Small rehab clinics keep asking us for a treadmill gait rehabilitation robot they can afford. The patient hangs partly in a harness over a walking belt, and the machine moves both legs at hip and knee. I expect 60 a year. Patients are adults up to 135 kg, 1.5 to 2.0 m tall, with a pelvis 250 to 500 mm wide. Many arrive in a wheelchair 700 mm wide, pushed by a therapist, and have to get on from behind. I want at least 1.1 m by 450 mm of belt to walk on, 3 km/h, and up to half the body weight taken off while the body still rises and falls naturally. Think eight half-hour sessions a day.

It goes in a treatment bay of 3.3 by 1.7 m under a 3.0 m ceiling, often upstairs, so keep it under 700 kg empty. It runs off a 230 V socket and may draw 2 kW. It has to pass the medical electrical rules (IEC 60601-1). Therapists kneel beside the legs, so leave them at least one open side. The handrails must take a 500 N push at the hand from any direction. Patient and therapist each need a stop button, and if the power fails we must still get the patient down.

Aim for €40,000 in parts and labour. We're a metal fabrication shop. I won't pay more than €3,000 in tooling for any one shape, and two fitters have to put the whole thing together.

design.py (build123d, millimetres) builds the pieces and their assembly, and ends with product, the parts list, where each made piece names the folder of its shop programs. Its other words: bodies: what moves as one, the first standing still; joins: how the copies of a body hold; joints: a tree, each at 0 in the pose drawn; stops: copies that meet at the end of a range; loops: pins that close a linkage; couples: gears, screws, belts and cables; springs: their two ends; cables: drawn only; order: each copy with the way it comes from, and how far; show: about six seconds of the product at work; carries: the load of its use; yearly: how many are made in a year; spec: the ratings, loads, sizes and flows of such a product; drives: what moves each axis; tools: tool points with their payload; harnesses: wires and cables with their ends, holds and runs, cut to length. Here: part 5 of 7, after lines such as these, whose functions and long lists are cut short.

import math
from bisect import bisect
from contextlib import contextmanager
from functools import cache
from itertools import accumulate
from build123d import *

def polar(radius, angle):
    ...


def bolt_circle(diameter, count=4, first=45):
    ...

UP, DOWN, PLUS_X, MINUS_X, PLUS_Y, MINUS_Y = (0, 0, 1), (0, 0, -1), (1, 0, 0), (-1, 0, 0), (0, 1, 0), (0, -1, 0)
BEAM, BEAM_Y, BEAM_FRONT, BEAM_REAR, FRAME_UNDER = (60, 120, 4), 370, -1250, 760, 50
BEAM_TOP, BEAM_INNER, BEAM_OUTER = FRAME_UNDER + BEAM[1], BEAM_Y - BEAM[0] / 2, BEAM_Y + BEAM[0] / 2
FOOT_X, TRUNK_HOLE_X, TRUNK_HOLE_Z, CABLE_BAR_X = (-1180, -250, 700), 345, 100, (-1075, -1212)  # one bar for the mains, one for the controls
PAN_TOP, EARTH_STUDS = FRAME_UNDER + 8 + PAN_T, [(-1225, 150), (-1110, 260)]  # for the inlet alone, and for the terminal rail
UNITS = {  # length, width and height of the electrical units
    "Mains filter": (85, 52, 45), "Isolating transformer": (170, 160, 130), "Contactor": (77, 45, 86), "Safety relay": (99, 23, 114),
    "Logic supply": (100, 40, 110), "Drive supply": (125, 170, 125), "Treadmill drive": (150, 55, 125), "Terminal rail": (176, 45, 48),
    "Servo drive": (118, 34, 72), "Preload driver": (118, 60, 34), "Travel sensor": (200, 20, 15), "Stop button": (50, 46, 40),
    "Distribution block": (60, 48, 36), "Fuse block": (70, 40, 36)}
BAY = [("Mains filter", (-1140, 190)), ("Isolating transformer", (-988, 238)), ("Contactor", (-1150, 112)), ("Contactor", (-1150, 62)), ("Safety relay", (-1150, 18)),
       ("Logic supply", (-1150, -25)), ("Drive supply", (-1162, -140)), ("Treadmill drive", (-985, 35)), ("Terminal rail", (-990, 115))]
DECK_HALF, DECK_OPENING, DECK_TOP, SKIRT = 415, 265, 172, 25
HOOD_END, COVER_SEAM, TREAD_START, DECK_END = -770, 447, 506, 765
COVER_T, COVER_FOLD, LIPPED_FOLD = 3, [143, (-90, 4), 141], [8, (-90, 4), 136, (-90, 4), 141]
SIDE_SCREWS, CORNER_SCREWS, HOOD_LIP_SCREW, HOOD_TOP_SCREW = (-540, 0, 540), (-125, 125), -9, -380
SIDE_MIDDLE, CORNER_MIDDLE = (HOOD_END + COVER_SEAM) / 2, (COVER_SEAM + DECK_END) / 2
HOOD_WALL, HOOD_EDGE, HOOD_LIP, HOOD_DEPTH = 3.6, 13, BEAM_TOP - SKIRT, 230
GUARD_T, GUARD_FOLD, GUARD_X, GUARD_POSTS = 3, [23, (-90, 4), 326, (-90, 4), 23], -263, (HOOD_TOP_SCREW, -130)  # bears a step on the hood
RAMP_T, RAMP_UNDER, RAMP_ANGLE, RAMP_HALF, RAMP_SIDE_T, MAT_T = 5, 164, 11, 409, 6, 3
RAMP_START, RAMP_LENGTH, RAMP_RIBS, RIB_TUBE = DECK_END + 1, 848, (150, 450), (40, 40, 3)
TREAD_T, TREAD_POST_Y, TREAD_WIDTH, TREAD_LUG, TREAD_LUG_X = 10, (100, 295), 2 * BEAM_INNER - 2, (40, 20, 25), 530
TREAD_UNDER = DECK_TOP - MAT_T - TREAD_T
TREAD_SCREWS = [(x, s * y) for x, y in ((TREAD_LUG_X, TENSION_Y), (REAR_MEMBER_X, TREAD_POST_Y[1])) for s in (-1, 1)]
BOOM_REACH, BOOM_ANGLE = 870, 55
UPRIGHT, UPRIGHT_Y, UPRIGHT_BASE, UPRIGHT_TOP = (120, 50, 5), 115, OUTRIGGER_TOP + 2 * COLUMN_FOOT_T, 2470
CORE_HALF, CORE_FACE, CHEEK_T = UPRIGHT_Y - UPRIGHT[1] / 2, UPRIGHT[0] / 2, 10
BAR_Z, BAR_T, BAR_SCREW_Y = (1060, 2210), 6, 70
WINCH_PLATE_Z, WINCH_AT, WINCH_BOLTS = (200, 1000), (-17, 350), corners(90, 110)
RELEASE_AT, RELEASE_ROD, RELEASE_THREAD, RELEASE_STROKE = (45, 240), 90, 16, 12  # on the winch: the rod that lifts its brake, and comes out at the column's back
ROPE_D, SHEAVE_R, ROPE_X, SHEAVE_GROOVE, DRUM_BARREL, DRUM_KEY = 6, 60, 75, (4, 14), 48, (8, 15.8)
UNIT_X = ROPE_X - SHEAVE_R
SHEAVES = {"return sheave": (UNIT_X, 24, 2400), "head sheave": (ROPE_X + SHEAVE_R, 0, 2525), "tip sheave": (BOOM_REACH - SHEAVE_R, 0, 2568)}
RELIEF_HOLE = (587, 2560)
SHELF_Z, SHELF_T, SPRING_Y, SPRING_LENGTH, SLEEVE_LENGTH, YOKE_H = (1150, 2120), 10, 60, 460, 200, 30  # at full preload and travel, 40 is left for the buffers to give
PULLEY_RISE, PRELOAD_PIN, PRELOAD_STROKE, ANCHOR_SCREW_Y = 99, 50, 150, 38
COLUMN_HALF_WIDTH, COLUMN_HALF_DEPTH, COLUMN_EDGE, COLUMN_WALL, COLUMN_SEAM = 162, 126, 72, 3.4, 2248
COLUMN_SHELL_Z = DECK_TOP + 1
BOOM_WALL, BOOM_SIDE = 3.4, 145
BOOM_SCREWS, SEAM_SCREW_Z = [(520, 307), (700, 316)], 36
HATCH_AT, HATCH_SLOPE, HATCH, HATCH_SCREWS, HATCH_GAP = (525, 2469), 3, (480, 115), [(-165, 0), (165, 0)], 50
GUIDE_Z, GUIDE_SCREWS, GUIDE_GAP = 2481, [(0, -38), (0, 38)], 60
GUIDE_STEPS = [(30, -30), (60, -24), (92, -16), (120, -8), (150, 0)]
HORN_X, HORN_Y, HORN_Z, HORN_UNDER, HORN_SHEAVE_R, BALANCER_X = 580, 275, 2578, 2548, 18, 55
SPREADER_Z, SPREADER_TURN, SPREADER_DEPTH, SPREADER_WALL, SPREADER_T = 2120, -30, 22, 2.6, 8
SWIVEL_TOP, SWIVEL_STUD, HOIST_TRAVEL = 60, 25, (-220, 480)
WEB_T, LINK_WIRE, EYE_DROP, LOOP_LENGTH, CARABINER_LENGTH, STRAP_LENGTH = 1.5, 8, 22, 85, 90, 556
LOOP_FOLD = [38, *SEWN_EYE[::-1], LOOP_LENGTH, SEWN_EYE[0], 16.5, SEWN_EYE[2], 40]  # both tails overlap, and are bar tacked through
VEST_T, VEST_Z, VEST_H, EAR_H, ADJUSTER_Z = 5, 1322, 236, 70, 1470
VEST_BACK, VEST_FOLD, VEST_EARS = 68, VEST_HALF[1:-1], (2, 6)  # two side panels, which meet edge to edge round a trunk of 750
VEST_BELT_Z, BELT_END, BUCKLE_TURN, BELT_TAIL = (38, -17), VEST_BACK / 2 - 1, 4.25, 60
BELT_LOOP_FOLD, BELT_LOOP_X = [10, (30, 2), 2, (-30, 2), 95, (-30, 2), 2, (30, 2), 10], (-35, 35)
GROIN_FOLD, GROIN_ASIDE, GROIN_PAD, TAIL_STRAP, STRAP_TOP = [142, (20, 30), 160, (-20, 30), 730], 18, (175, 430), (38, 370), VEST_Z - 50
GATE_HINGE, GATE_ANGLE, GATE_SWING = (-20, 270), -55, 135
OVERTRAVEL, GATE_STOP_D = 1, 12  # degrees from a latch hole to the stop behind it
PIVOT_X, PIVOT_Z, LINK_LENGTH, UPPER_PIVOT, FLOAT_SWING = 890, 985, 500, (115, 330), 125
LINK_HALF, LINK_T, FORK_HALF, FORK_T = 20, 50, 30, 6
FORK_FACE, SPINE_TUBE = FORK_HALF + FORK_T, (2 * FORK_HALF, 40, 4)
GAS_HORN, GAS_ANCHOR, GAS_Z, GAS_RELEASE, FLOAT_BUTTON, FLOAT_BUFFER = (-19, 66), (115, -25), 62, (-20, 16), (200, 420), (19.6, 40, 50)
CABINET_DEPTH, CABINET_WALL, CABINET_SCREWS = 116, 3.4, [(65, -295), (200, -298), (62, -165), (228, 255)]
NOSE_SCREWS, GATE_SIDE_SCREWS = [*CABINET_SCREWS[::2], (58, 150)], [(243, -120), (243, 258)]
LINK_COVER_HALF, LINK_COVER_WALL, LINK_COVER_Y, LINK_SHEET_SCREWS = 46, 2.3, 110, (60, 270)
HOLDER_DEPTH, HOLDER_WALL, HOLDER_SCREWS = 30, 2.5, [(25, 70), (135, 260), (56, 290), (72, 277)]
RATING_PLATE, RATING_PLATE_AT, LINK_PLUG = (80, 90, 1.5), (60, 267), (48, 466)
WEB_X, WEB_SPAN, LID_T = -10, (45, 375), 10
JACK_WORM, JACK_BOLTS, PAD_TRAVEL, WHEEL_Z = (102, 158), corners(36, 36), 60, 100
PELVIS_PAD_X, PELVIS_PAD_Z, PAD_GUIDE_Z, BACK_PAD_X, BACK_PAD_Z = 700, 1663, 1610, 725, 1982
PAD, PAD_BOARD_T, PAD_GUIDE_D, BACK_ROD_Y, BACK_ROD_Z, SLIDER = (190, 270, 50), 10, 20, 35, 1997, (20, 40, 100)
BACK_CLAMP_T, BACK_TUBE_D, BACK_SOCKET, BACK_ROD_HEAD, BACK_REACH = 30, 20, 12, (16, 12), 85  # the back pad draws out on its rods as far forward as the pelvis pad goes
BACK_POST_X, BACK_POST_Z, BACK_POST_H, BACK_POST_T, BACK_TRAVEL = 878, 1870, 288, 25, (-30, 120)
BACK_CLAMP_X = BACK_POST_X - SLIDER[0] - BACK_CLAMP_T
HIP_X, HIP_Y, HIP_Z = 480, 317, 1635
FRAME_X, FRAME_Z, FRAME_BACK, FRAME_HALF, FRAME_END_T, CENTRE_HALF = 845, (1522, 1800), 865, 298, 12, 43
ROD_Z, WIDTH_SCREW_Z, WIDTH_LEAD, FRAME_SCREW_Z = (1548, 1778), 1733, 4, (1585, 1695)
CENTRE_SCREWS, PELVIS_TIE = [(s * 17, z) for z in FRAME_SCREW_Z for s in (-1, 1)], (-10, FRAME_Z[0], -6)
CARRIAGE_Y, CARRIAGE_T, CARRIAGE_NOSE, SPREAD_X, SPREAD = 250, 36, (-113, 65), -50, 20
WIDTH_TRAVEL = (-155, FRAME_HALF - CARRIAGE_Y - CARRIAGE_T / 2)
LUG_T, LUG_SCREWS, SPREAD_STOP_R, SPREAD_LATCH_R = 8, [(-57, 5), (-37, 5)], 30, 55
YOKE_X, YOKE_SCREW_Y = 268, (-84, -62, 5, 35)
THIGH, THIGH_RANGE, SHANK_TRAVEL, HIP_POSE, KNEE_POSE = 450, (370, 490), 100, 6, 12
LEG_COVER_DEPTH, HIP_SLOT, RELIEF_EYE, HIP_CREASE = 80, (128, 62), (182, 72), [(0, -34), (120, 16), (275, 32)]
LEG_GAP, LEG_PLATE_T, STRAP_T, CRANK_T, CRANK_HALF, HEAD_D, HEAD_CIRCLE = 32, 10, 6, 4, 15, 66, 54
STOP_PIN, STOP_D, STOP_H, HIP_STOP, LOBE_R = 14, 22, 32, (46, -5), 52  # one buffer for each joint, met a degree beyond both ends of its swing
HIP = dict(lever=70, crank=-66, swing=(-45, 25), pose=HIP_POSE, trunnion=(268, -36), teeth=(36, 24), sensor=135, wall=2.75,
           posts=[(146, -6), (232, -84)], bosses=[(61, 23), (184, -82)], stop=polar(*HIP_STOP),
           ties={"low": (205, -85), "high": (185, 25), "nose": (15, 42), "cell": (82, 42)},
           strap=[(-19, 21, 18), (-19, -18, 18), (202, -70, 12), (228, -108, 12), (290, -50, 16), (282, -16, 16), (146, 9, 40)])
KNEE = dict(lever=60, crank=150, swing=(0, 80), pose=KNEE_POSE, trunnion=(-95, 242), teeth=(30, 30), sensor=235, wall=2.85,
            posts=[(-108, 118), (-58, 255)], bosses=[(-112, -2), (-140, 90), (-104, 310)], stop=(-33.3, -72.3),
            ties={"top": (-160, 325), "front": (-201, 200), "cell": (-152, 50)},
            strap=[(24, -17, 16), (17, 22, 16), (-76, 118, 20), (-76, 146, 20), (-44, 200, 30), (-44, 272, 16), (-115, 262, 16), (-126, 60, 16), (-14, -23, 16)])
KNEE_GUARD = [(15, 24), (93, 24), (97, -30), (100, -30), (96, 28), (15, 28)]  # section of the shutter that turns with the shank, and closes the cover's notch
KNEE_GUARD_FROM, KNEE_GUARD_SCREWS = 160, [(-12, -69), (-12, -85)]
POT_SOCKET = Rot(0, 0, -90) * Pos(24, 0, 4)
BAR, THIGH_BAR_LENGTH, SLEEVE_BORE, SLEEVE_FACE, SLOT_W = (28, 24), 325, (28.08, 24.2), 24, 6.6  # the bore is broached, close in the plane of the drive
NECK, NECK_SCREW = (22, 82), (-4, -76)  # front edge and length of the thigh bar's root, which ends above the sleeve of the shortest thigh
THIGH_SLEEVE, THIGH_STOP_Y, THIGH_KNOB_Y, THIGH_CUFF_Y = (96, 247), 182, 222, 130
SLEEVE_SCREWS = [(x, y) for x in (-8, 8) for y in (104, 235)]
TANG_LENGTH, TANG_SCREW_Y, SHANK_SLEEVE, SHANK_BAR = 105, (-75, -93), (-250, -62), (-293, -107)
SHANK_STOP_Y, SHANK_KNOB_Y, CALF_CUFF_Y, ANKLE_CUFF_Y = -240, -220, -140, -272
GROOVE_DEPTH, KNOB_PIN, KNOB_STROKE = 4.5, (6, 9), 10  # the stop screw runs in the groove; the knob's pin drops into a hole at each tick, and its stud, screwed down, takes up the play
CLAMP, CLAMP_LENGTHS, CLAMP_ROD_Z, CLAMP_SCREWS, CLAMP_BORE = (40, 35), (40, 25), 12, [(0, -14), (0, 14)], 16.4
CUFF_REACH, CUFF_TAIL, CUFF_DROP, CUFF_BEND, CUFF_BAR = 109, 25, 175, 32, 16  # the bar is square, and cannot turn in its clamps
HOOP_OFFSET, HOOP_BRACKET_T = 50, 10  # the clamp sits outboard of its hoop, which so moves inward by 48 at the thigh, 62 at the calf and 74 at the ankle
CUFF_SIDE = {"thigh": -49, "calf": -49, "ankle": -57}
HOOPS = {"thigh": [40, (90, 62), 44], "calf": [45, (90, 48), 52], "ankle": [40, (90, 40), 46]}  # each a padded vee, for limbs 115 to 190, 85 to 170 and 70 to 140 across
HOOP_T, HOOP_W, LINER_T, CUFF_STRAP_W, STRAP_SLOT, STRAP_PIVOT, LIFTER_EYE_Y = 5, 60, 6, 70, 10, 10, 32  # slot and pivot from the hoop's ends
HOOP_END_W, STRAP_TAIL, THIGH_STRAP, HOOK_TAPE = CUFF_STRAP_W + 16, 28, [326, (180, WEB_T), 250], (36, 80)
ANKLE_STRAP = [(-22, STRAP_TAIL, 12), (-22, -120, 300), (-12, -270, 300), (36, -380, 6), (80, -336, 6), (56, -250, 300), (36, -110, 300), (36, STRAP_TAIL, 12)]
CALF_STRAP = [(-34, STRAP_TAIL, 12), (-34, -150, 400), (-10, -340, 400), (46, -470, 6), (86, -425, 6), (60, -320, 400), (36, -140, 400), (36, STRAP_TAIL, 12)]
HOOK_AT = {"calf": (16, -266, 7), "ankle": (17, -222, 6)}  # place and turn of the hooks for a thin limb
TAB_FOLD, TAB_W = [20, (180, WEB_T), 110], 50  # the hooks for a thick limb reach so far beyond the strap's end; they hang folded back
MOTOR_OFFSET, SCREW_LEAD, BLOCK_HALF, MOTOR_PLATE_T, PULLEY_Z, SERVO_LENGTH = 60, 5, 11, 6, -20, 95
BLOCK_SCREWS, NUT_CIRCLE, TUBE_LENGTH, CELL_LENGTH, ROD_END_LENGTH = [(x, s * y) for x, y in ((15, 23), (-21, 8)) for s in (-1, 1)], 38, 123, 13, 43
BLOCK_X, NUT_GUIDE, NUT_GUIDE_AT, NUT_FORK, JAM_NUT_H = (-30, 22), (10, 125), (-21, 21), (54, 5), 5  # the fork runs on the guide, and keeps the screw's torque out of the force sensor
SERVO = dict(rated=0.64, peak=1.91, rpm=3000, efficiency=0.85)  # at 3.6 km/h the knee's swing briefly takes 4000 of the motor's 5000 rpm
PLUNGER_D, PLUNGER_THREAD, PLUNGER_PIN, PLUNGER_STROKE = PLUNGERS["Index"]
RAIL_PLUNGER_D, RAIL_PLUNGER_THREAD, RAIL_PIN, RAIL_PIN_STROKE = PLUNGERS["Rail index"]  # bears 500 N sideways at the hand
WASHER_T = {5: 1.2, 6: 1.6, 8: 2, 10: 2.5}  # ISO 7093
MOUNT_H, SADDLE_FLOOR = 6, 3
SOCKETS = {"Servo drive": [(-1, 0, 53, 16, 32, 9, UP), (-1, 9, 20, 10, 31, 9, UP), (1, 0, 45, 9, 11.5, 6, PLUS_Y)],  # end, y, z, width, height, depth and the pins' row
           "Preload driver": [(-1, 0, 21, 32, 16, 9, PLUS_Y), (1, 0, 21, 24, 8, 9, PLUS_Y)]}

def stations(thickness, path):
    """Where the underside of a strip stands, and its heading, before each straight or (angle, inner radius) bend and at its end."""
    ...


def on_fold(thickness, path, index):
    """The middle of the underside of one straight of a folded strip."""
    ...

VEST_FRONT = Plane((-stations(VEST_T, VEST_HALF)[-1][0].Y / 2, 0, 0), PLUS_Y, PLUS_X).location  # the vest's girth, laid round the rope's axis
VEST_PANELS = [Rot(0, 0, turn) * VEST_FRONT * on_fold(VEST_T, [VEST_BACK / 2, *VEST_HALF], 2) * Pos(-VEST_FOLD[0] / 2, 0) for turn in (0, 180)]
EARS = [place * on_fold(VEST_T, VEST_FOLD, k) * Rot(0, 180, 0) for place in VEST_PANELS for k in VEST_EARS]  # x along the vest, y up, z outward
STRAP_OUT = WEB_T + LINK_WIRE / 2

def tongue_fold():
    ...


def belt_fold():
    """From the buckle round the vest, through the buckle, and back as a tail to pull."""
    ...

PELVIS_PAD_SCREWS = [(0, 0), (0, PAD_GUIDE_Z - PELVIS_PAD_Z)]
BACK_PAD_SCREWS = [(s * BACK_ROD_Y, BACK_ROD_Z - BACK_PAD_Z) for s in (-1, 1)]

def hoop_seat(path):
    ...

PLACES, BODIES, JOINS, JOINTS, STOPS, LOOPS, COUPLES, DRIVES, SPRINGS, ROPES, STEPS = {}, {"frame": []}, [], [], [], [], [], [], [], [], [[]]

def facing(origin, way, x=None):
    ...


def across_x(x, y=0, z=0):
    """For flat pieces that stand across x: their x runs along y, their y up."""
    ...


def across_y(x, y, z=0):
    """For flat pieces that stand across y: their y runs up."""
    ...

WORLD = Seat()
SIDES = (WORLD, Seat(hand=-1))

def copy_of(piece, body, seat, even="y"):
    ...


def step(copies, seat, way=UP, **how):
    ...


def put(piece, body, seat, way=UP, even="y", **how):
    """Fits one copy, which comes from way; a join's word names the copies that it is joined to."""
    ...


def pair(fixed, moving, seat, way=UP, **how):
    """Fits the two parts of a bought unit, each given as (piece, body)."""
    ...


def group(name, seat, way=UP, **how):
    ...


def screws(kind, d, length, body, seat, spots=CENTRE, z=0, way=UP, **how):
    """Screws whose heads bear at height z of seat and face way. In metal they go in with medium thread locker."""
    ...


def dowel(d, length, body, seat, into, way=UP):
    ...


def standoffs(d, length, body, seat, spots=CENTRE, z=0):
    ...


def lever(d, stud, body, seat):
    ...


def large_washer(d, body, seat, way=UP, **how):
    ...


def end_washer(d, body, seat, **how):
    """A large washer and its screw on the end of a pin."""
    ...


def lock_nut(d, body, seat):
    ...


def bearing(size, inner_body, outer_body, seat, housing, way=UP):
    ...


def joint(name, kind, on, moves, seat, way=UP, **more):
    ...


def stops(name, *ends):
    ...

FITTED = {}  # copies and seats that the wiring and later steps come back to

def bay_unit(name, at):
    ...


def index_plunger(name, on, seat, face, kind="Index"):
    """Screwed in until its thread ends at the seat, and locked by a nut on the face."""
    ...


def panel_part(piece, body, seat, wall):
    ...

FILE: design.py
def pad(body, x, z, fixings):
    seat = WORLD * facing((x - PAD_BOARD_T, 0, z), MINUS_X, MINUS_Y)
    board = put("Pad board", body, seat * Pos(0, 0, -PAD_BOARD_T / 2))
    screws("Countersunk", 6, 20, body, seat, fixings)
    put("Pad cushion", body, seat, glue=board)
    return board


def handwheel(body, seat):
    put("Handwheel", body, seat)
    screws("Set", 5, 8, body, seat, [(12.5, 0, 9)], way=PLUS_X)


def pelvis_frame(web):
    spindle = WORLD * across_y(FRAME_X, 0, WIDTH_SCREW_Z) * Rot(0, 0, 160)
    with group("pelvis frame", WORLD, MINUS_X, travel=250):
        centre = put("Centre block", "pelvis", WORLD * across_x(FRAME_X))
        rods = [put("Guide rod", "pelvis", WORLD * across_y(FRAME_X, FRAME_HALF, z), travel=400) for z in ROD_Z]
        screw = put("Width screw", "width wheel", spindle, travel=400)
        for side in SIDES:
            body, seat = f"{side.side} carriage", side * across_y(FRAME_X, -CARRIAGE_Y, HIP_Z)
            with group(body, seat):
                carriage = put("Hip carriage", body, seat, even="z")
                bushes = [put("Carriage bush", body, seat * Pos(0, z - HIP_Z, CARRIAGE_T / 2), DOWN, glue=carriage) for z in ROD_Z]
                nut = put(f"{side.side.capitalize()} width nut", body, seat * Pos(0, WIDTH_SCREW_Z - HIP_Z, -CARRIAGE_T / 2), press=carriage)
                for x, y, s in ((SPREAD_X, CARRIAGE_NOSE[1], 1), (SPREAD_X, CARRIAGE_NOSE[0], -1), (SPREAD_X + SPREAD_STOP_R, CARRIAGE_NOSE[0], -1)):
                    FITTED[f"{side.side} spread stop"] = dowel(10, 24, body, seat * facing((x, y - 14 * s, 0), (0, s, 0)), carriage)
                clamp = lever(8, 40, body, seat * facing((-50, ROD_Z[1] - HIP_Z, 0), MINUS_X, PLUS_Y))
            face = side * across_y(FRAME_X, -FRAME_HALF)
            with group(f"{side.side} frame end", face):
                end = put("Frame end", "pelvis", face * Pos(0, 0, FRAME_END_T / 2), even="z")
                put("Small bush", "pelvis", face * facing((0, WIDTH_SCREW_Z, 0), DOWN), press=end)
            screws("Button", 8, 25, "pelvis", face, [(0, z) for z in ROD_Z], FRAME_END_T)
            name = f"{side.side} width"
            joint(name, "slide", "pelvis", body, seat * Pos(0, ROD_Z[1] - HIP_Z), range=list(WIDTH_TRAVEL), holds_by=[clamp, rods[1]])
            stops(name, (WIDTH_TRAVEL[0], bushes[0], centre), (WIDTH_TRAVEL[1], carriage, end))
            if side.hand > 0:
                COUPLES.append({"follows": "width wheel", "drive": name, "ratio": -360 / WIDTH_LEAD, "between": [screw, nut], "unit": True})
            else:
                COUPLES.append({"follows": name, "drive": "width wheel", "ratio": -WIDTH_LEAD / 360, "between": [nut, screw], "unit": True})
        back = WORLD * across_x(FRAME_BACK + 5)
        put("Pelvis plate", "pelvis", back)
        screws("Cap", 6, 20, "pelvis", back, [(s * (FRAME_HALF + FRAME_END_T / 2), z) for z in FRAME_SCREW_Z for s in (-1, 1)], 5)
    screws("Cap", 8, 60, "pelvis", WORLD * across_x(FRAME_X), CENTRE_SCREWS, -20, DOWN)
    joint("width wheel", "hinge", "pelvis", "width wheel", spindle * Pos(0, 0, FRAME_HALF))
    handwheel("width wheel", spindle * Pos(0, 0, FRAME_HALF + 24))

    rod = put("Pad guide rod", "pelvis pad", WORLD * across_x(PELVIS_PAD_X, 0, PAD_GUIDE_Z), DOWN, travel=260)
    washer = end_washer(8, "pelvis pad", WORLD * across_x(PIVOT_X + WEB_X + 5 + PAD_TRAVEL, 0, PAD_GUIDE_Z), path=[(0, 0, 18), (0, -80, 0), (0, 0, 60), (-300, 0, 0)])
    pad("pelvis pad", PELVIS_PAD_X, PELVIS_PAD_Z, PELVIS_PAD_SCREWS)
    stops("pelvis pad", (0, rod, centre), (PAD_TRAVEL, washer, web))

    seat = WORLD * across_x(BACK_POST_X, 0, BACK_ROD_Z)
    with group("back pad", seat, DOWN, travel=100):
        front = seat * Pos(0, 0, BACK_CLAMP_X - BACK_POST_X)
        clamp = put("Back clamp", "back pad", front)
        slider = put("Back slider", "back slider", seat)
        pin = dowel(10, 32, "back slider", seat * Pos(0, -10, -14), slider)
        rods = [put("Back rod", "back slider", seat * Pos(s * BACK_ROD_Y, 0), DOWN, glue=slider) for s in (-1, 1)]  # with retaining compound
        for s in (-1, 1):
            end_washer(6, "back slider", seat * Pos(s * BACK_ROD_Y, 0))
            put("Back tube", "back pad", seat * Pos(s * BACK_ROD_Y, 0, BACK_PAD_X - BACK_POST_X), DOWN, press=clamp, travel=120)
        pad("back pad", BACK_PAD_X, BACK_PAD_Z, BACK_PAD_SCREWS)
        depth = lever(6, 16, "back pad", front * facing((-BACK_ROD_Y - 23, 0, (BACK_SOCKET + BACK_CLAMP_T) / 2), MINUS_X, (0, -3, -2)))
    height = lever(10, 40, "back slider", seat * Pos(0, 10, BACK_POST_T) * Rot(0, 0, 90))
    joint("back pad height", "slide", "pelvis", "back slider", seat, PLUS_Y, range=list(BACK_TRAVEL), holds_by=[height, "Back post-1"])
    stops("back pad height", (BACK_TRAVEL[0], pin, "Back post-1"), (BACK_TRAVEL[1], height, "Back post-1"))
    joint("back pad depth", "slide", "back slider", "back pad", front * Pos(-BACK_ROD_Y, 0, BACK_SOCKET), DOWN, range=[0, BACK_REACH], holds_by=[depth, rods[0]])
    stops("back pad depth", (0, clamp, slider), (BACK_REACH, clamp, rods[0]))


def actuator(name, sizes, parent, child, axis):
    """Servo, toothed belt, ball screw, guided nut, push tube, force sensor and rod end, swinging on two trunnion pins."""
    pin = Vector(*polar(sizes["lever"], sizes["crank"] + sizes["pose"]))
    reach = pin - Vector(sizes["trunnion"])
    seat = axis * facing(sizes["trunnion"], reach, reach.cross(Vector(UP)))
    case, rod, spindle, rotor = (f"{name} {part}" for part in ("actuator", "push rod", "screw", "rotor"))
    back = seat * facing((0, 0, -BLOCK_HALF), DOWN, MINUS_X)
    with group(case, seat, DOWN, travel=100):
        housing = put("Bearing block", case, seat)
        for s in (-1, 1):
            dowel(10, 20, case, seat * facing((0, s * (LEG_GAP - 13), 0), (0, s, 0)), housing)
        bearing(7001, spindle, case, seat * Pos(0, 0, -BLOCK_HALF), housing, DOWN)
        put("Nut guide", case, seat * Pos(NUT_GUIDE_AT[0], axis.hand * NUT_GUIDE_AT[1], -BLOCK_HALF), press=housing)
        cell = seat * Pos(0, 0, reach.length - ROD_END_LENGTH - JAM_NUT_H - CELL_LENGTH)
        flange = cell * Pos(0, 0, -TUBE_LENGTH - NUT_FORK[1])
        with group(rod, seat, travel=80):
            screw, nut = copy_of("Ball screw", spindle, seat), copy_of("Ball nut", rod, flange)
            step([screw, nut], seat)
            put("Nut fork", rod, flange * Pos(0, 0, NUT_FORK[1] / 2), travel=130)
            put("Push tube", rod, flange * Pos(0, 0, NUT_FORK[1]), travel=130)
            screws("Button", 5, 25, rod, flange, bolt_circle(NUT_CIRCLE), -10, DOWN)
            FITTED[f"{name} force"] = put("Force sensor", rod, cell), cell
            put("Thin nut M10", rod, cell * Pos(0, 0, CELL_LENGTH))
            put("Rod end", rod, seat * Pos(0, 0, reach.length))
        put("Bearing nut", spindle, back)
        put("Servo plate", case, seat * Pos(0, 0, -BLOCK_HALF - MOTOR_PLATE_T / 2), DOWN)
        servo = seat * Pos(MOTOR_OFFSET, 0, -BLOCK_HALF)
        motor = pair(("Leg servo with encoder", case), ("Leg servo shaft", rotor), servo)
        screws("Cap", 4, 16, case, seat, BLOCK_SCREWS + [(MOTOR_OFFSET + x, y) for x, y in bolt_circle(70)], -BLOCK_HALF - MOTOR_PLATE_T, DOWN)
        wheels = []
        for kind, teeth, body, x, out, flat in zip(("Screw", "Servo"), sizes["teeth"], (spindle, rotor), (0, MOTOR_OFFSET), (MINUS_X, PLUS_X), (4.5, 6.5)):
            hub = seat * facing((x, 0, PULLEY_Z), DOWN, out)
            wheels.append(put(f"{kind} pulley {teeth}T", body, hub))
            screws("Set", 4, 5, body, hub, [(flat + 5, 0, 3.5)], way=PLUS_X)
        belt = put(f"{name.split()[1].capitalize()} belt", case, seat * Pos(0, 0, PULLEY_Z - 16), in_place="wound")  # endless: it goes on together with its pulleys
    joint(case, "hinge", parent, case, axis * Pos(*sizes["trunnion"]))
    joint(rod, "slide", case, rod, flange)
    joint(spindle, "hinge", case, spindle, seat)
    joint(rotor, "hinge", case, rotor, servo)
    LOOPS.append({"between": [rod, child], "at": axis.point(*pin), "axis": axis.way(UP)})
    COUPLES.append({"follows": spindle, "drive": rod, "ratio": -axis.hand * 360 / SCREW_LEAD, "between": [screw, nut], "unit": True})
    COUPLES.append({"follows": rotor, "drive": spindle, "between": wheels[::-1], "belt": belt})
    ratio = 2 * math.pi * sizes["lever"] / SCREW_LEAD * sizes["teeth"][0] / sizes["teeth"][1]
    DRIVES.append({"joint": name, "by": motor, **{load: int(SERVO[load] * ratio * SERVO["efficiency"]) for load in ("rated", "peak")},
                   "speed": round(6 * SERVO["rpm"] / ratio), "brake": False})
    FITTED[f"{name} motor"] = motor[0], servo


def leg_joint(name, sizes, parent, child, axis, plate, bar_piece):
    """A powered joint on its inner plate: shaft, stops, potentiometer, bar with cranks, actuator and outer plate."""
    limb, inner, moving = name.split()[1].capitalize(), axis * Pos(0, 0, -LEG_GAP), axis * Rot(0, 0, sizes["pose"])
    put("Joint shaft", parent, axis, press=plate)
    put("Small bush", parent, inner * Pos(*sizes["trunnion"]), press=plate)
    for at in sizes["posts"]:
        put("Plate post", parent, inner * Pos(*at))
    put("Stop buffer", parent, axis * Pos(*sizes["stop"], -STOP_H / 2), press=put(f"{limb} stop", parent, inner * Pos(*sizes["stop"])))
    screws("Countersunk", 6, 20, parent, inner, sizes["posts"], -LEG_PLATE_T, DOWN)
    screws("Countersunk", 8, 20, parent, inner, [sizes["stop"]], -LEG_PLATE_T, DOWN)
    sensor = inner * Rot(0, 0, sizes["sensor"])
    parts = [copy_of("Joint potentiometer", parent, sensor, "x"), copy_of("Potentiometer rotor", child, sensor * Pos(0, 0, 1))]
    step(parts, sensor, travel=90)
    screws("Button", 3, 8, parent, sensor, bolt_circle(48, 2, 0), 3)
    FITTED[f"{name} angle"] = parts[0], sensor * POT_SOCKET
    joint_mounts(name, sizes, parent, axis)
    with group(f"{name} drive", axis, travel=120):
        bar = put(bar_piece, child, moving, even="z")
        for z in (-12, 0):
            bearing(7004, parent, child, axis * Pos(0, 0, z), bar)
        for s in (1, -1):
            crank = put(f"{limb} crank", child, moving * Pos(0, 0, s * (BAR[1] + CRANK_T) / 2), (0, 0, s), "z")
            screws("Button", 5, 12, child, moving, bolt_circle(HEAD_CIRCLE), s * (BAR[1] / 2 + CRANK_T), (0, 0, s))
        JOINS.append([parts[1], crank, "glue"])
        actuator(name, sizes, parent, child, axis)
        pin = moving * Rot(0, 0, sizes["crank"]) * Pos(sizes["lever"], 0)
        for z in (-12, 7):
            put("Rod end spacer", child, pin * Pos(0, 0, z), PLUS_X, travel=30)
        screws("Cap", 10, 45, child, pin, z=BAR[1] / 2 + CRANK_T)
        lock_nut(10, child, pin * facing((0, 0, -BAR[1] / 2 - CRANK_T), DOWN))
    put("Joint spacer", parent, axis * Pos(0, 0, BAR[1] / 2))
    with group(f"{name} outer plate", axis):
        outer = put(f"{limb} outer plate", parent, axis * Pos(0, 0, LEG_GAP + STRAP_T / 2), even="z")
        put("Small bush", parent, axis * facing((*sizes["trunnion"], LEG_GAP), DOWN), press=outer)
    screws("Button", 6, 16, parent, axis, sizes["posts"], LEG_GAP + STRAP_T)
    if sizes is HIP:
        screws("Button", 8, 20, parent, axis, [sizes["stop"]], LEG_GAP + STRAP_T)
    end_washer(8, parent, axis * Pos(0, 0, LEG_GAP + STRAP_T))
    joint(name, "hinge", parent, child, axis, range=[end - sizes["pose"] for end in sizes["swing"]])
    return bar


def leg_axes(side):
    hip = side * across_y(HIP_X, -HIP_Y, HIP_Z)
    knee = hip * Rot(0, 0, HIP_POSE) * Pos(0, -THIGH)
    return hip, knee, knee * Rot(0, 0, KNEE_POSE)


def leg(side):
    hip, knee, shank = leg_axes(side)
    name, title = side.side, side.side.capitalize()
    unit_body, thigh, knee_body, shank_body, ankle = (f"{name} {part}" for part in ("hip unit", "thigh", "knee unit", "shank", "ankle"))
    along = facing((0, 0, 0), PLUS_Y, PLUS_X)
    hinge = side * Pos(FRAME_X + SPREAD_X, -CARRIAGE_Y, HIP_Z)
    under, over = CARRIAGE_NOSE[0] - 2, CARRIAGE_NOSE[1] + 2
    lug_screws = [(x, -y) for x, y in LUG_SCREWS]
    with group(f"{name} leg", hinge, path=[(0, 0, 12), (-700, 0, 0)]):
        plate = put(f"{title} hip plate", unit_body, hip * Pos(0, 0, -LEG_GAP - LEG_PLATE_T / 2), even="z")
        put("Yoke block", unit_body, side * Pos(HIP_X + YOKE_X, LEG_GAP + LEG_PLATE_T + 20 - HIP_Y, HIP_Z), PLUS_Y, "x")
        screws("Countersunk", 6, 25, unit_body, hip, [(YOKE_X, y) for y in YOKE_SCREW_Y], -LEG_GAP)
        lug = put("Yoke lug", unit_body, hinge * facing((0, 0, over + LUG_T / 2), DOWN, PLUS_X), DOWN, "z")
        screws("Cap", 8, 20, unit_body, hinge, lug_screws, over + LUG_T)
        put("Small bush", unit_body, hinge * facing((0, 0, over), DOWN), press=lug)
        bar = leg_joint(f"{name} hip", HIP, unit_body, thigh, hip, plate, f"{title} thigh bar")
        screws("Button", 4, 10, thigh, hip * Rot(0, 0, HIP_POSE), [NECK_SCREW], BAR[1] / 2)
        with group(knee_body, knee, MINUS_Y):
            plate = put(f"{title} knee plate", knee_body, knee * Pos(0, 0, -LEG_GAP - LEG_PLATE_T / 2), even="z")
            put("Thigh sleeve", knee_body, knee * along, MINUS_Y, "x")
            screws("Countersunk", 6, 25, knee_body, knee, SLEEVE_SCREWS, -LEG_GAP - LEG_PLATE_T, DOWN)
            tang = leg_joint(f"{name} knee", KNEE, knee_body, shank_body, knee, plate, "Knee knuckle")
            put("Shank sleeve", shank_body, shank * along, DOWN, "x", glue=tang)  # retaining compound takes up what play is left
            for s in (-1, 1):
                screws("Button", 6, 20, shank_body, shank, [(0, y) for y in TANG_SCREW_Y], s * SLEEVE_FACE, (0, 0, s))
            put(f"{title} knee guard", shank_body, shank, even="z", path=[(0, 0, 2), (-4, -4, 0), (0, 0, 2)])
            screws("Countersunk", 4, 10, shank_body, shank, KNEE_GUARD_SCREWS, KNEE_GUARD[-1][1])
            lower = put("Shank bar", ankle, shank, MINUS_Y, "x", travel=160)
        for length, on, moves, sleeve, seat, inner, stop_y, knob_y, ends in (
                ("thigh length", thigh, knee_body, knee_body, knee, bar, THIGH_STOP_Y, THIGH_KNOB_Y, [end - THIGH for end in THIGH_RANGE]),
                ("shank length", shank_body, ankle, shank_body, shank, lower, SHANK_STOP_Y, SHANK_KNOB_Y, [0, SHANK_TRAVEL])):
            stop = screws("Button", 6, 16, sleeve, seat, [(0, stop_y)], SLEEVE_FACE)[0]
            lock, top = f"{name} {length} knob", seat * Pos(0, knob_y, BAR[1] / 2 + 16)
            stud, knob = pair(("Star knob stud", sleeve), ("Star knob", lock), top)
            joint(lock, "slide", sleeve, lock, top, range=[0, KNOB_STROKE], holds_by=[stud, knob])  # its own spring holds the pin in
            joint(f"{name} {length}", "slide", on, moves, seat * Pos(0, stop_y), MINUS_Y, range=ends, holds_by=[stud, inner], after={lock: KNOB_STROKE})
            stops(f"{name} {length}", *((end, stop, inner) for end in ends))
    with group(f"{name} latch lug", hinge, DOWN, travel=40):
        lug = put("Latch lug", unit_body, hinge * facing((0, 0, under - LUG_T / 2), DOWN, PLUS_X), even="z")
        put("Small bush", unit_body, hinge * Pos(0, 0, under), press=lug)
    screws("Cap", 8, 20, unit_body, hinge, lug_screws, under - LUG_T, DOWN)
    pin = index_plunger(f"{name} spread pin", unit_body, hinge * facing((SPREAD_LATCH_R, 0, under + 1.5), DOWN), LUG_T + 1.5)
    joint(f"{name} spread", "hinge", f"{name} carriage", unit_body, hinge * Pos(0, 0, over), range=[-OVERTRAVEL, SPREAD], holds_by=[pin, BODIES[f"{name} carriage"][0]],
          after={f"{name} spread pin": PLUNGER_STROKE, f"{name} rail pin": RAIL_PIN_STROKE, f"{name} handrail.slide": -290})
    stops(f"{name} spread", *((at, lug, FITTED[f"{name} spread stop"]) for at in (-OVERTRAVEL, SPREAD)))

def cuff(name, size, body, limb, y, face, turn, hang):
    """A padded hoop on a bent bar; two clamps set it fore and aft, and sideways.

    The strap goes round the limb, through the slot in the hoop's far end, and is hooked back on itself."""
    def clamp_lever(seat):
        lever(8, 16, body, seat * Pos(0, 0, CLAMP_ROD_Z + CUFF_BAR / 2 + 16))

    path, title = HOOPS[size], size.capitalize()
    seat = limb * Pos(0, y) * Rot(0, 0, turn)
    outer, start = seat * Pos(0, 0, face), CUFF_REACH - CLAMP_ROD_Z - HOOP_BRACKET_T - stations(HOOP_T, path)[2][0].X
    hoop = seat * facing((start, 0, CUFF_SIDE[size]), DOWN, PLUS_X)
    inner = hoop * hoop_seat(path) * Rot(180, 0, 0) * Pos(-HOOP_OFFSET, 0, HOOP_BRACKET_T)
    pivot = seat * Pos(start + STRAP_PIVOT, 0, CUFF_SIDE[size] + WEB_T) * Rot(0, 0, -turn - hang)
    put("Cuff clamp", body, outer)
    screws("Cap", 5, 45, body, outer, CLAMP_SCREWS, CLAMP[1])
    with group(f"{name} {size} cuff", seat, PLUS_X, travel=60):
        band = put(f"{title} hoop", body, hoop)
        put("Hoop bracket", body, inner * Pos(0, 0, -HOOP_BRACKET_T / 2), weld=band)  # TIG
        put("Hoop clamp", body, inner)
        screws("Cap", 5, 40, body, inner, CLAMP_SCREWS, CLAMP[1])
        put(f"{title} liner", body, hoop * Pos(0, 0, HOOP_T), MINUS_X, glue=band, travel=120)
        if size == "thigh":
            strap = put("Thigh strap", body, pivot * facing((0, STRAP_TAIL, 0), DOWN, MINUS_Y), DOWN, travel=20)
            put("Hook tape", body, pivot * Pos(0, -100, -2.5 * WEB_T), PLUS_X, sew=strap)
        else:
            strap = put(f"{title} strap", body, pivot * Pos(0, 0, -WEB_T / 2), even="z", travel=20)
            put("Hook tape", body, pivot * Pos(*HOOK_AT[size][:2], WEB_T / 2) * Rot(0, 0, HOOK_AT[size][2]), sew=strap, travel=20)
            first, second = (Vector(*corner[:2]) for corner in (CALF_STRAP if size == "calf" else ANKLE_STRAP)[3:5])
            put("Hook tab", body, pivot * facing((first + second) / 2, UP, (second - first).cross(Vector(UP))) * Pos(-TAB_FOLD[0], 0), sew=strap, travel=20)
        large_washer(5, body, pivot)
        screws("Button", 5, 8, body, pivot, z=WASHER_T[5])
        put("Cuff rod", body, outer * Pos(0, 0, CLAMP_ROD_Z), travel=120)
        end_washer(6, body, outer * facing((CUFF_REACH, 0, CLAMP_ROD_Z - CUFF_DROP), DOWN))  # keeps the cuff on its rod
        clamp_lever(inner * Rot(0, 0, 90 if turn else -90))
    clamp_lever(outer)


def leg_covers(side):
    hip, knee, shank = leg_axes(side)
    name = side.side
    for cover, body, axis, sizes in (("hip cover", f"{name} hip unit", hip, HIP), ("thigh cover", f"{name} knee unit", knee, KNEE)):
        rim = axis * Pos(0, 0, -LEG_GAP)
        with group(f"{name} {cover}", axis, travel=90):
            skin = put(f"{name.capitalize()} {cover}", body, rim, even="z")
            for at in sizes["bosses"]:
                put("Cover boss", body, rim * facing((*at, 0), DOWN), glue=skin, travel=90)
            put("Joint ring", body, rim * Pos(0, 0, LEG_COVER_DEPTH + sizes["wall"] + 1), glue=skin)
        screws("Countersunk", 5, 20, body, rim, sizes["bosses"], -LEG_PLATE_T, DOWN)
    put("Hip pad", f"{name} hip unit", hip * Pos(-58, -42, -LEG_GAP - LEG_PLATE_T - 10), DOWN, glue=f"{name.capitalize()} hip plate-1")
    cuff(name, "thigh", f"{name} knee unit", knee, THIGH_CUFF_Y, SLEEVE_FACE, 0, 66)
    for lower in (("ankle", f"{name} ankle", shank, ANKLE_CUFF_Y, BAR[1] / 2, 180, 55),
                  ("calf", f"{name} shank", shank, CALF_CUFF_Y, SLEEVE_FACE, 180, 58 if side.hand > 0 else 8))[::side.hand]:
        cuff(name, *lower)


def column_covers():
    for shell_name, turn in (("Column front shell", 0), ("Column rear shell", 180)):
        face, spots = COLUMN * Rot(0, 0, turn) * across_x(0), [(s * BAR_SCREW_Y, z) for z in BAR_Z for s in (-1, 1)]
        standoffs(4, int(COLUMN_HALF_DEPTH - CORE_FACE - BAR_T), "frame", face, spots, CORE_FACE + BAR_T)
        put(shell_name, "frame", face * Pos(0, COLUMN_SHELL_Z) * Rot(0, 0, 90), path=[(3, 0, 0), (0, 0, 150)])
        screws("Button", 4, 10, "frame", face, spots, COLUMN_HALF_DEPTH + COLUMN_WALL)
    put("Lowering knob", "emergency lowering", FITTED["winch"][1] * facing((*RELEASE_AT, RELEASE_THREAD - RELEASE_ROD), DOWN), travel=20)  # tightened on the rod's end
    hatch, guide = HATCH_SEAT * Rot(180, 0, 0), COLUMN * facing((BOOM_REACH, 0, GUIDE_Z), DOWN, PLUS_X)
    standoffs(4, HATCH_GAP, "frame", hatch, HATCH_SCREWS, -HATCH_GAP)
    standoffs(4, GUIDE_GAP, "frame", guide, GUIDE_SCREWS, -GUIDE_GAP)
    for shell_name, s in (("Boom front shell", -1), ("Boom rear shell", 1)):
        face, spots = COLUMN * facing((0, 0, COLUMN_SEAM), (0, s, 0), PLUS_X), [(x, -s * z) for x, z in BOOM_SCREWS]
        standoffs(4, int(BOOM_SIDE - CORE_HALF), "frame", face, spots, CORE_HALF)
        neck, flank = [(0, -s * SEAM_SCREW_Z)], CORE_HALF + UPRIGHT[1]
        standoffs(4, int(COLUMN_HALF_WIDTH - flank), "frame", face, neck, flank)
        skin = put(shell_name, "frame", COLUMN * across_y(0, 0, COLUMN_SEAM), (0, 0, -s), travel=300)
        screws("Button", 4, 10, "frame", face, spots, BOOM_SIDE + BOOM_WALL)
        screws("Button", 4, 10, "frame", face, neck, COLUMN_HALF_WIDTH + BOOM_WALL)
    put("Horn pulley", "frame", HORN_SEAT)
    screws("Button", 6, 20, "frame", HORN_SEAT, z=14)
    put("Boom horn", "frame", COLUMN, PLUS_Y, glue=skin, travel=250)
    put("Boom hatch", "frame", hatch * Pos(0, 0, 1.5))
    screws("Button", 4, 10, "frame", hatch, HATCH_SCREWS, 3)
    put("Rope guide", "frame", guide * Rot(180, 0, 0), DOWN)
    screws("Button", 4, 30, "frame", guide, GUIDE_SCREWS, 24)


def gate_side_covers():
    far, crown = CABINET[1], CABINET_DEPTH + CABINET_WALL
    with group("right cabinet shell", far, path=[(0, 0, 1.5), (200, 0, 0)]):
        put("Right cabinet shell", "gate", far, even="z")
        panel_part("Float release button", "gate", far * Pos(*FLOAT_BUTTON, crown), CABINET_WALL)
    screws("Button", 4, 10, "gate", far, GATE_SIDE_SCREWS, crown)
    put("Right cabinet nose", "gate", far, even="z", path=[(0, 0, 38), (-250, 0, 80)])
    screws("Button", 4, 10, "gate", far, NOSE_SCREWS, crown)


def carrier_covers():
    skin = put("Left cabinet shell", "gate", CABINET[0], travel=130)
    screws("Button", 4, 10, "gate", CABINET[0], CABINET_SCREWS, CABINET_DEPTH + CABINET_WALL)
    for face, under in zip(CABINET, (skin, "Right cabinet nose-1")):
        put("Pivot ring", "gate", face * Pos(2, 0, CABINET_DEPTH + CABINET_WALL + 1), glue=under, travel=20)
    seat = CABINET[0] * facing((-LINK_HALF, LINK_COVER_Y, 0), MINUS_X, PLUS_Y)
    back = put("Link cover back", "lower link", seat * Pos(0, 0, 1.5))
    screws("Button", 4, 10, "lower link", seat, [(x, 0) for x in LINK_SHEET_SCREWS], 3)
    put("Link cover", "lower link", seat * Pos(0, 0, 3), glue=back)


def holder_covers():
    crown = FORK_FACE + HOLDER_DEPTH + HOLDER_WALL
    for face in HOLDER:
        standoffs(4, HOLDER_DEPTH, "pelvis", face, HOLDER_SCREWS, FORK_FACE)
        put(f"{face.side.capitalize()} holder cover", "pelvis", face * Pos(0, 0, FORK_FACE), even="z", travel=100)
        screws("Button", 4, 10, "pelvis", face, HOLDER_SCREWS[:2] if face.hand > 0 else HOLDER_SCREWS, crown)
    put("Rating plate", "pelvis", HOLDER[0] * Pos(0, 0, crown + RATING_PLATE[2] / 2))
    screws("Button", 4, 10, "pelvis", HOLDER[0], HOLDER_SCREWS[2:], crown + RATING_PLATE[2])
    handwheel("pad wheel", HOLDER[0] * Pos(*JACK_WORM, WHEEL_Z) * Rot(0, 0, 90))


def deck_covers():
    slope = WORLD * Pos(RAMP_START, 0, RAMP_UNDER) * Rot(0, RAMP_ANGLE, 0)
    with group("ramp", WORLD, path=[(0, 0, 20), (400, 0, 0)]):
        tread = put("Tread plate", "frame", WORLD * Pos(0, 0, TREAD_UNDER + TREAD_T / 2))
        plate = put("Ramp plate", "frame", slope * Pos(RAMP_LENGTH / 2, 0, RAMP_T / 2), PLUS_X, weld=tread)
        ribs = [put("Ramp rib", "frame", slope * across_y(x, 0, -RIB_TUBE[1] / 2), MINUS_Y, weld=plate) for x in RAMP_RIBS]
        for side in SIDES:
            put("Ramp side", "frame", side * across_y(0, -RAMP_HALF - RAMP_SIDE_T / 2), even="z", weld=[plate, *ribs])
        put("Ramp mat", "frame", slope * Pos(RAMP_LENGTH / 2, 0, RAMP_T + MAT_T / 2), glue=plate)
        put("Tread mat", "frame", WORLD * Pos(0, 0, DECK_TOP - MAT_T / 2), glue=tread)
    screws("Countersunk", 5, 20, "frame", WORLD, TREAD_SCREWS, TREAD_UNDER + TREAD_T)
    for side in SIDES:
        for piece, path, middle, places in (("Side cover" if side.hand > 0 else "Column side cover", LIPPED_FOLD, SIDE_MIDDLE, SIDE_SCREWS), ("Corner cover", COVER_FOLD, CORNER_MIDDLE, CORNER_SCREWS)):
            skirt = side * facing((middle, COVER_T - DECK_HALF, SKIRT + path[-1] / 2), MINUS_Y, DOWN)
            put(piece, "frame", skirt * on_fold(COVER_T, path, len(path) - 1).inverse(), UP if path is COVER_FOLD else PLUS_X, travel=160)
            screws("Button", 4, 10, "frame", side, [(middle + x, -BEAM_Y) for x in places], BEAM_TOP + COVER_T)
    hood = WORLD * Pos(HOOD_END, 0, SKIRT)
    put("Hood guard", "frame", hood * Pos(GUARD_X, 0, HOOD_DEPTH - GUARD_T) * on_fold(GUARD_T, GUARD_FOLD, 2).inverse(), PLUS_X)
    put("Motor hood", "frame", hood, travel=260)
    screws("Button", 4, 10, "frame", hood, [(HOOD_LIP_SCREW, s * BEAM_Y) for s in (-1, 1)], HOOD_LIP + HOOD_WALL)
    screws("Button", 4, 16, "frame", hood, [(HOOD_TOP_SCREW, s * BEAM_Y) for s in (-1, 1)], HOOD_DEPTH + HOOD_WALL)


def harness():
    axis = WORLD * Rot(0, 0, SPREADER_TURN)
    top = SPREADER_Z + SPREADER_DEPTH
    bar = top - SPREADER_T - EYE_DROP
    with group("harness", WORLD, MINUS_X, travel=50):
        plate = put("Spreader plate", "hanger", axis * Pos(0, 0, top - SPREADER_T / 2))
        put("Spreader cover", "hanger", axis * Pos(0, 0, SPREADER_Z), glue=plate)
        pair(("Swivel stud", "hanger"), ("Swivel socket", "hook"), axis * Pos(0, 0, top))
        lock_nut(12, "hanger", axis * facing((0, 0, top - SPREADER_T), DOWN))
        straps = []
        for ear in EARS:
            upward = lambda z: axis * ear * facing((0, z, 0), UP, PLUS_Y)
            put("Webbing eye", "hanger", axis * ear * Pos(0, top - SPREADER_T - 6, STRAP_OUT), MINUS_Y)
            link = put("Carabiner", "hanger", axis * ear * Pos(0, bar - LOOP_LENGTH, STRAP_OUT))
            put("Hanger loop", "hanger", upward(bar - LOOP_LENGTH / 2) * on_fold(WEB_T, LOOP_FOLD, 4).inverse(), in_place="threaded")
            straps.append(put("Hanging strap", "hanger", upward(bar - LOOP_LENGTH - CARABINER_LENGTH - STRAP_LENGTH), tie=link, in_place="threaded"))  # a sewn eye
        with group("vest", WORLD, DOWN, travel=150):
            waist, panels = axis * Pos(0, 0, VEST_Z), []
            for place, turn in zip(VEST_PANELS, (0, 180)):  # each tongue is sewn to one panel, and slides inside the other
                panels.append(put("Vest", "hanger", waist * place, PLUS_Y, travel=320))
                tongue = Rot(0, 0, turn) * VEST_FRONT * Pos(0, 0, VEST_T) * on_fold(VEST_T, tongue_fold(), 4).inverse()
                put("Vest tongue", "hanger", waist * tongue, PLUS_Y, sew=panels[-1], travel=320)
            for z in VEST_BELT_Z:  # sewn to the first panel only; the tail, pulled through the buckle, draws both gaps shut
                front = waist * Pos(0, 0, z) * VEST_FRONT * Pos(0, 0, -WEB_T)
                belt = put("Vest belt", "hanger", front * Pos(VEST_BACK / 2 - belt_fold()[0], 0), sew=panels[0], in_place="wound")
                put("Buckle", "hanger", front * facing((0, 0, 0), DOWN, PLUS_Y), clamp=belt, along=belt)
            for place, vest in zip(VEST_PANELS, panels):
                for x in BELT_LOOP_X:
                    flank = waist * place * on_fold(VEST_T, VEST_FOLD, 4) * facing((x, sum(VEST_BELT_Z) / 2, 0), DOWN, PLUS_Y)
                    put("Belt loop", "hanger", flank * Pos(-stations(WEB_T, BELT_LOOP_FOLD)[-1][0].X / 2, 0), sew=vest)
            backing = [vest for vest in panels for _ in VEST_EARS]
            for ear, vest, aside in zip(EARS[1:], backing[1:], (GROIN_ASIDE, -GROIN_ASIDE, -10)):
                if ear is EARS[-1]:
                    strap = put("Tail strap", "hanger", axis * ear * Pos(aside, STRAP_TOP - TAIL_STRAP[1] / 2, WEB_T / 2), sew=vest)
                else:
                    start = axis * ear * facing((aside, STRAP_TOP, WEB_T), DOWN, MINUS_Y)
                    strap, fall = put("Groin strap", "hanger", start, DOWN, sew=vest), start * on_fold(WEB_T, GROIN_FOLD, 4)
                put("Buckle", "hanger", axis * ear * Pos(aside, STRAP_TOP - 103, WEB_T), clamp=strap, along=strap)
                if ear is not EARS[-1]:
                    put("Groin pad", "hanger", fall * Pos(-124, 0, WEB_T + VEST_T / 2) * Rot(0, 0, 90), sew=strap)
                    put("Strap keeper", "hanger", fall * Pos(180, 0, -VEST_T / 2) * Rot(0, 0, 90), DOWN, sew=strap)
        for ear, strap, vest in zip(EARS, straps, backing):
            put("Strap adjuster", "hanger", axis * ear * Pos(0, ADJUSTER_Z, WEB_T), clamp=strap, along=strap)
            JOINS.append([strap, vest, "sew"])
    z = GUIDE_Z + GUIDE_STEPS[0][1]
    joint("hoist", "cord", "frame", "hook", COLUMN * Pos(BOOM_REACH, 0, z), DOWN, range=list(HOIST_TRAVEL))
    joint("swivel", "hinge", "hook", "hanger", axis * Pos(0, 0, top + 16))
    COUPLES.append({"follows": "hoist", "drive": "winch", "ratio": math.radians(SHEAVE_R), "drum": "Rope drum-1"})

    def wrap(body, centre, start, end):
        turn = 90 if end > start else -90
        points = [(polar(SHEAVE_R, a), polar(1, a + turn)) for a in (start + (end - start) * k / 4 for k in range(5))]
        return [[body, COLUMN.point(centre[0] + at[0], centre[1], centre[2] + at[1]), COLUMN.way((way[0], 0, way[1]))] for at, way in points]

    ROPES.append({"d": ROPE_D, "finish": "black fabric", "through": [  # braided UHMW polyethylene rope, 30 kN
        ["frame", COLUMN.point(ROPE_X, WINCH_AT[0] + SHEAVE_R, WINCH_AT[1]), UP], *wrap("frame", SHEAVES["return sheave"], 0, 180),
        *wrap("pulley carriage", (UNIT_X, 0, SHELF_Z[0] + PULLEY_RISE), 180, 360), *wrap("frame", SHEAVES["head sheave"], 180, 94),
        *wrap("frame", SHEAVES["tip sheave"], 94, 0), ["frame", [0, 0, z], DOWN]]})
    ROPES.append({"d": ROPE_D, "finish": "black fabric", "through": [["frame", [0, 0, z], DOWN], ["hook", [0, 0, top + SWIVEL_TOP], DOWN]]})


def relief_rope():
    """From the spring balancer in the boom, over the horn's pulley, down to the right hip."""
    eye = leg_axes(SIDES[1])[0] * facing((*RELIEF_EYE, -LEG_GAP - LEG_PLATE_T), DOWN, PLUS_X)
    put("Eye bolt", "right hip unit", eye, travel=20)
    outlet, end = COLUMN.point(HORN_X, HORN_Y + 2, HORN_UNDER - 18), eye.point(0, -10, 13)
    fall = list((Vector(*end) - Vector(*outlet)).normalized())
    over = [*(((RELIEF_HOLE[0], y, RELIEF_HOLE[1]), PLUS_Y) for y in (60, CORE_HALF)),
            ((HORN_X, HORN_Y - HORN_SHEAVE_R, HORN_Z + HORN_SHEAVE_R), PLUS_Y), ((HORN_X, HORN_Y, HORN_Z), DOWN)]
    ROPES.append({"d": 4, "finish": "black fabric",
                  "through": [*(["frame", COLUMN.point(*at), COLUMN.way(way)] for at, way in over), ["frame", outlet, fall], ["right hip unit", end, fall]]})


COLUMN = WORLD * Pos(*polar(BOOM_REACH, BOOM_ANGLE)) * Rot(0, 0, BOOM_ANGLE + 180)
HATCH_SEAT = COLUMN * Pos(HATCH_AT[0], 0, HATCH_AT[1]) * Rot(0, -HATCH_SLOPE, 0)
BALANCER_SEAT = HATCH_SEAT * Pos(BALANCER_X, 0, HATCH_GAP + 4)
HORN_SEAT = COLUMN * across_x(HORN_X - 8, HORN_Y - HORN_SHEAVE_R, HORN_Z)
GATE = COLUMN * Pos(*GATE_HINGE) * Rot(0, 0, GATE_ANGLE - BOOM_ANGLE - 180)
CABINET = [side * across_y(PIVOT_X, 0, PIVOT_Z) for side in SIDES]
HOLDER = [face * Pos(0, LINK_LENGTH) for face in CABINET]


# ---------------------------------------------------------------- Wiring
# 230 V, 10 A: inlet with switch and fuses > filter > isolating transformer > logic supply; and through two contactors in series > drive supply and treadmill drive.
# 48 V, 31 A, 62 A for 5 s: drive supply > 25 A fuse > 6 mm2 > fuse block > a 10 A fuse and 1.5 mm2 for each leg drive (5 A rated, 15 A peak);
#   drive supply > 12 A fuse > 2.5 mm2 > column block > winch drive (7 A) and preload driver (2.5 A). So every motor lies behind the contactors.
# 24 V, 3 A, for logic only: logic supply > safety relay with the coils, fan, all drives, and the control board, which makes 5 V and 3.3 V.
# Each motor, with its encoder and the winch's brake and limit switches, hangs on two screened leads to its drive: one for the phases, and one of twisted pairs
#   for the signals. Each screen has a contact of its own at both ends. The joints' load cells and potentiometers
#   go to J2 to J5 of the control board; the rope's load pin and the travel sensor to the preload driver. Their screens are crimped with the ground core.
# CAN runs as a screened twisted pair from the console past each drive to the control board; both ends terminate it, and its screen is earthed on the rail.
# Both stop buttons lie in series in both channels of the safety relay, which drops both contactors, and both safe torque off channels
#   of the four leg drives, the winch drive and the treadmill drive: no stored energy reaches a motor, and the winch's brake falls in.
#   It closes again only on the reset button, and only if the mirror contacts of both contactors have closed.
# Raw mains, isolated mains and the controls are three harnesses with no tie in common: mains meets the contactors and the logic supply at their rear end, the controls at their front end.
# Two wires in one clamp share a twin ferrule.

HARNESSES, HOLDS = [], {}
TRUNK_D = 14
SIZES = {"L": "1.5 mm2 brown 600 V", "N": "1.5 mm2 blue 600 V", "PE": "1.5 mm2 green-yellow", "+24V": "0.5 mm2 orange flex", "GND": "0.5 mm2 grey flex",
         "STOP": "0.34 mm2 violet flex", "RESET": "0.34 mm2 pink flex", "COIL": "0.5 mm2 white", "STO": "0.34 mm2 white flex"}
LOOPS_OUT = {"STOP_1": ("S11", "S12"), "STOP_2": ("S21", "S22"), "RESET": ("S33", "S34")}  # the relay's terminals, out and back
RAIL = "PE1 PE2 PE3 PE4 PE5 PE6 LEGP LEGM COLP COLM 24V GND S11 S12 S21 S22 S33 S34 STOA STOB CANH CANL SCREEN"  # through ways: the bay on one side, the trunk on the other
FEEDS = [("legs", "LEGP LEGM", 20, 6), ("column", "COLP COLM", 9.5, 2.5)]  # ways, amps and mm2
BLOCK = "P M 24V GND CANH CANL STOA STOB PE"


def end_on(key, at, out=UP, by="ferrule", row=PLUS_Y, **more):
    copy, seat = FITTED[key]
    return {"on": copy, "by": by, "at": seat.point(*at), "out": seat.way(out), "row": seat.way(row), **more}


def clamps(key, rows, at, out, row, pitch, apart=0):
    """Named terminals in one row, or in two that lie apart."""
    pins = {}
    for side, names in zip((-0.5, 0.5), map(str.split, rows)):
        middle = Vector(at) + Vector(out).cross(Vector(row)) * side * apart
        pins |= {name: FITTED[key][1].point(*middle + Vector(row) * pitch * (k - (len(names) - 1) / 2)) for k, name in enumerate(names)}
    return end_on(key, at, out, row=row, pins=pins)


def top_terminals(key, x, *rows):
    """Two rows on top of a unit."""
    name = key.removeprefix("second ")
    return clamps(key, rows, (x, 0, UNITS[name][2]), UP, PLUS_X, 7.5, min(UNITS[name][1] - 10, 32))


def drive_socket(key, name, index, by):
    end, y, z, *_, row = SOCKETS[name][index]
    return end_on(key, (end * UNITS[name][0] / 2, y, z), (end, 0, 0), by, row, keyed="coding pins and labels")


def mount(name, body, under, seat, at, normal, along, bundle, **way_in):
    """A tie that holds a bundle on a mount, which is bonded to the copy under it; without one, on a screwed saddle."""
    place = seat * facing(at, normal, along)
    if under:
        copy = put("Tie mount", body, place, glue=under, **(way_in or {"travel": 25}))
    else:
        copy = put("Tie saddle", body, place, travel=25)
        screws("Countersunk", 4, 10, body, place, z=SADDLE_FLOOR)
    HOLDS[name] = {"tie": copy, "at": place.point(z=MOUNT_H + bundle / 2), "along": place.way(PLUS_X)}


def wire(net, start, end, amps, size=None):
    return [net, start, end, size or SIZES[net.split("_")[0]], amps]


def power(name, starts, ends, amps, section):
    return [wire(f"{net}_{name}", a, b, amps, f"{section} mm2 {colour} flex") for net, colour, a, b in zip(("+48V", "PGND"), ("red", "black"), starts, ends)]


def logic(starts, ends, amps):
    return [wire(net, a, b, amps) for net, a, b in zip(("+24V", "GND"), starts, ends)]


def poles(end, names):
    return [f"{end}.{name}" for name in names.split()]


def can_link(start, first, end, second, screened=True):
    cores = [[net, a, b, colour, 0.05] for net, colour, a, b in zip(("CANH", "CANL"), ("yellow", "green"), first.split(), second.split())]
    return {"kind": "2x0.25 screened twisted pair" if screened else "2x0.25 twisted pair", "d": 4.6 if screened else 3.6, "from": start, "to": end, "cores": cores}


def torque_off(starts, ends):
    return [wire(f"STO_{k}", a, b, 0.06) for k, (a, b) in enumerate(zip(starts, ends), 1)]


def motor_leads(name, start, end, amps, more=()):
    phases = [("U", "brown", amps), ("V", "black", amps), ("W", "grey", amps), ("PE", "green-yellow", 0), ("motor screen", "clear", 0)]
    signal = [(*core, 0.3) for core in (("5V", "red"), ("0V", "blue"), ("DATA+", "white"), ("DATA-", "green"), *more)] + [("signal screen", "clear", 0)]
    kinds = ("4x0.75 screened robot cable", f"{len(signal) - 1}x0.14 screened twisted pair robot cable")
    return [{"kind": kind, "from": start, "to": end, "cores": [[f"{name} {net}", str(k), str(k), *core] for k, (net, *core) in enumerate(cores, first)]}
            for kind, cores, first in zip(kinds, (phases, signal), (1, len(phases) + 1))]


def sensor_lead(start, end, nets, first=1):
    return {"kind": f"{len(nets)}x0.08 screened robot cable", "d": 3, "from": start, "to": end,
            "cores": [[net, str(first + k), str(k + 1), colour, 0.02] for k, (net, colour) in enumerate(zip(nets, ("red", "white", "green", "black")))]}


def last_put():
    return STEPS[-1][-1]["put"][-1]


def lay(name, ends, runs, holds=None, **conductors):
    used = {stop for run in runs for stop in (run["via"] if isinstance(run, dict) else run) if isinstance(stop, str)}
    ends, holds = ({key: stop for key, stop in stops.items() if key in used} for stops in (ends, HOLDS | (holds or {})))
    HARNESSES.append({"name": name, "after": last_put(), "ends": ends, "holds": holds, "runs": runs, **conductors})


def sleeved(*via, cover="braid"):
    return {"via": list(via), "cover": cover}


def bar_tie(bar, y, under=0):
    """On top of a cable bar, or a bundle of the given thickness under it."""
    return {"tie": f"Cable bar-{bar}", "at": [CABLE_BAR_X[bar - 1], y, BEAM_TOP + (35 - under / 2 if under else 45)], "along": MINUS_Y}


def earth_ring(k, out):
    return {"on": FITTED["earth"][k], "by": "ring M4", "at": [*EARTH_STUDS[k], PAN_TOP], "out": out, "row": UP}


def mains(*links):
    return [wire(f"{pole}_{stage}", a.format(pole), f"{b}.{pole}", amps) for stage, a, b, amps in links for pole in "LN"]


def wire_mains():
    bay_unit(*BAY[0])  # the filter goes in once the controls are tied down beside it
    ends = {"inlet": clamps("Mains inlet", ["L N PE"], (0, 0, -28), DOWN, PLUS_X, 10) | {"by": "spade 4.8"}, "earth": earth_ring(0, (0.3, 1, 0)),
            "filter": top_terminals("Mains filter", -25, "L N", ""), "filtered": top_terminals("Mains filter", 0, "", "L N"), "primary": top_terminals("Isolating transformer", 45, "", "L N")}
    lay("Mains inlet", ends, [sleeved(*via, cover="sleeve") for via in (("inlet", 105, "filter"), ("inlet", 110, "earth"))],
        wires=[wire("PE", "inlet.PE", "earth.1", 0), *mains(("mains", "inlet.{}", "filter", 9))])
    lay("Primary", ends, [sleeved("filtered", 170, [-1095, 235, 205], "bar", 175, "primary", cover="sleeve")], {"bar": bar_tie(1, 280)}, wires=mains(("filtered", "filtered.{}", "primary", 9)))
    ends = {"earth": earth_ring(1, MINUS_Y), "filter": top_terminals("Mains filter", 32, "PE", ""), "secondary": top_terminals("Isolating transformer", -30, "L N L2 N2 PE", ""),
            "K1": top_terminals("Contactor", 26, "L N", "L2 N2"), "K2": top_terminals("second Contactor", 26, "L N", "L2 N2"), "logic": top_terminals("Logic supply", 32, "L N PE", ""),
            "supply": top_terminals("Drive supply", 42, "L N PE", ""), "drive": top_terminals("Treadmill drive", -45, "L N PE", ""), "rail": top_terminals("Terminal rail", 0, RAIL, "")}
    drops = (("earth", 255, 1), ("filter", 140, 1), ("secondary", 110, 1), ("rail", 165, 2), ("K1", 105, 2), ("K2", 115, 2), ("drive", 90, 3), ("logic", 80, 3), ("supply", 180, 3))
    runs = [sleeved(*via, cover="sleeve") for via in (("bar 1", 66, "bar 2", 107, "bar 3"), *((end, length, f"bar {k}") for end, length, k in drops))]
    wires = [wire("PE", f"rail.PE{k}", end, 0) for k, end in enumerate(("earth.1", "filter.PE", "secondary.PE", "logic.PE", "supply.PE", "drive.PE"), 1)]
    wires += mains(("isolated", "secondary.{}", "K1", 8.5), ("isolated", "secondary.{}2", "logic", 0.5), ("between", "K1.{}2", "K2", 8.5),
                   ("switched", "K2.{}2", "supply", 6), ("switched", "K2.{}2", "drive", 4))
    lay("Isolated mains", ends, runs, {f"bar {k}": bar_tie(1, y) for k, y in enumerate((160, 95, -10), 1)}, wires=wires)
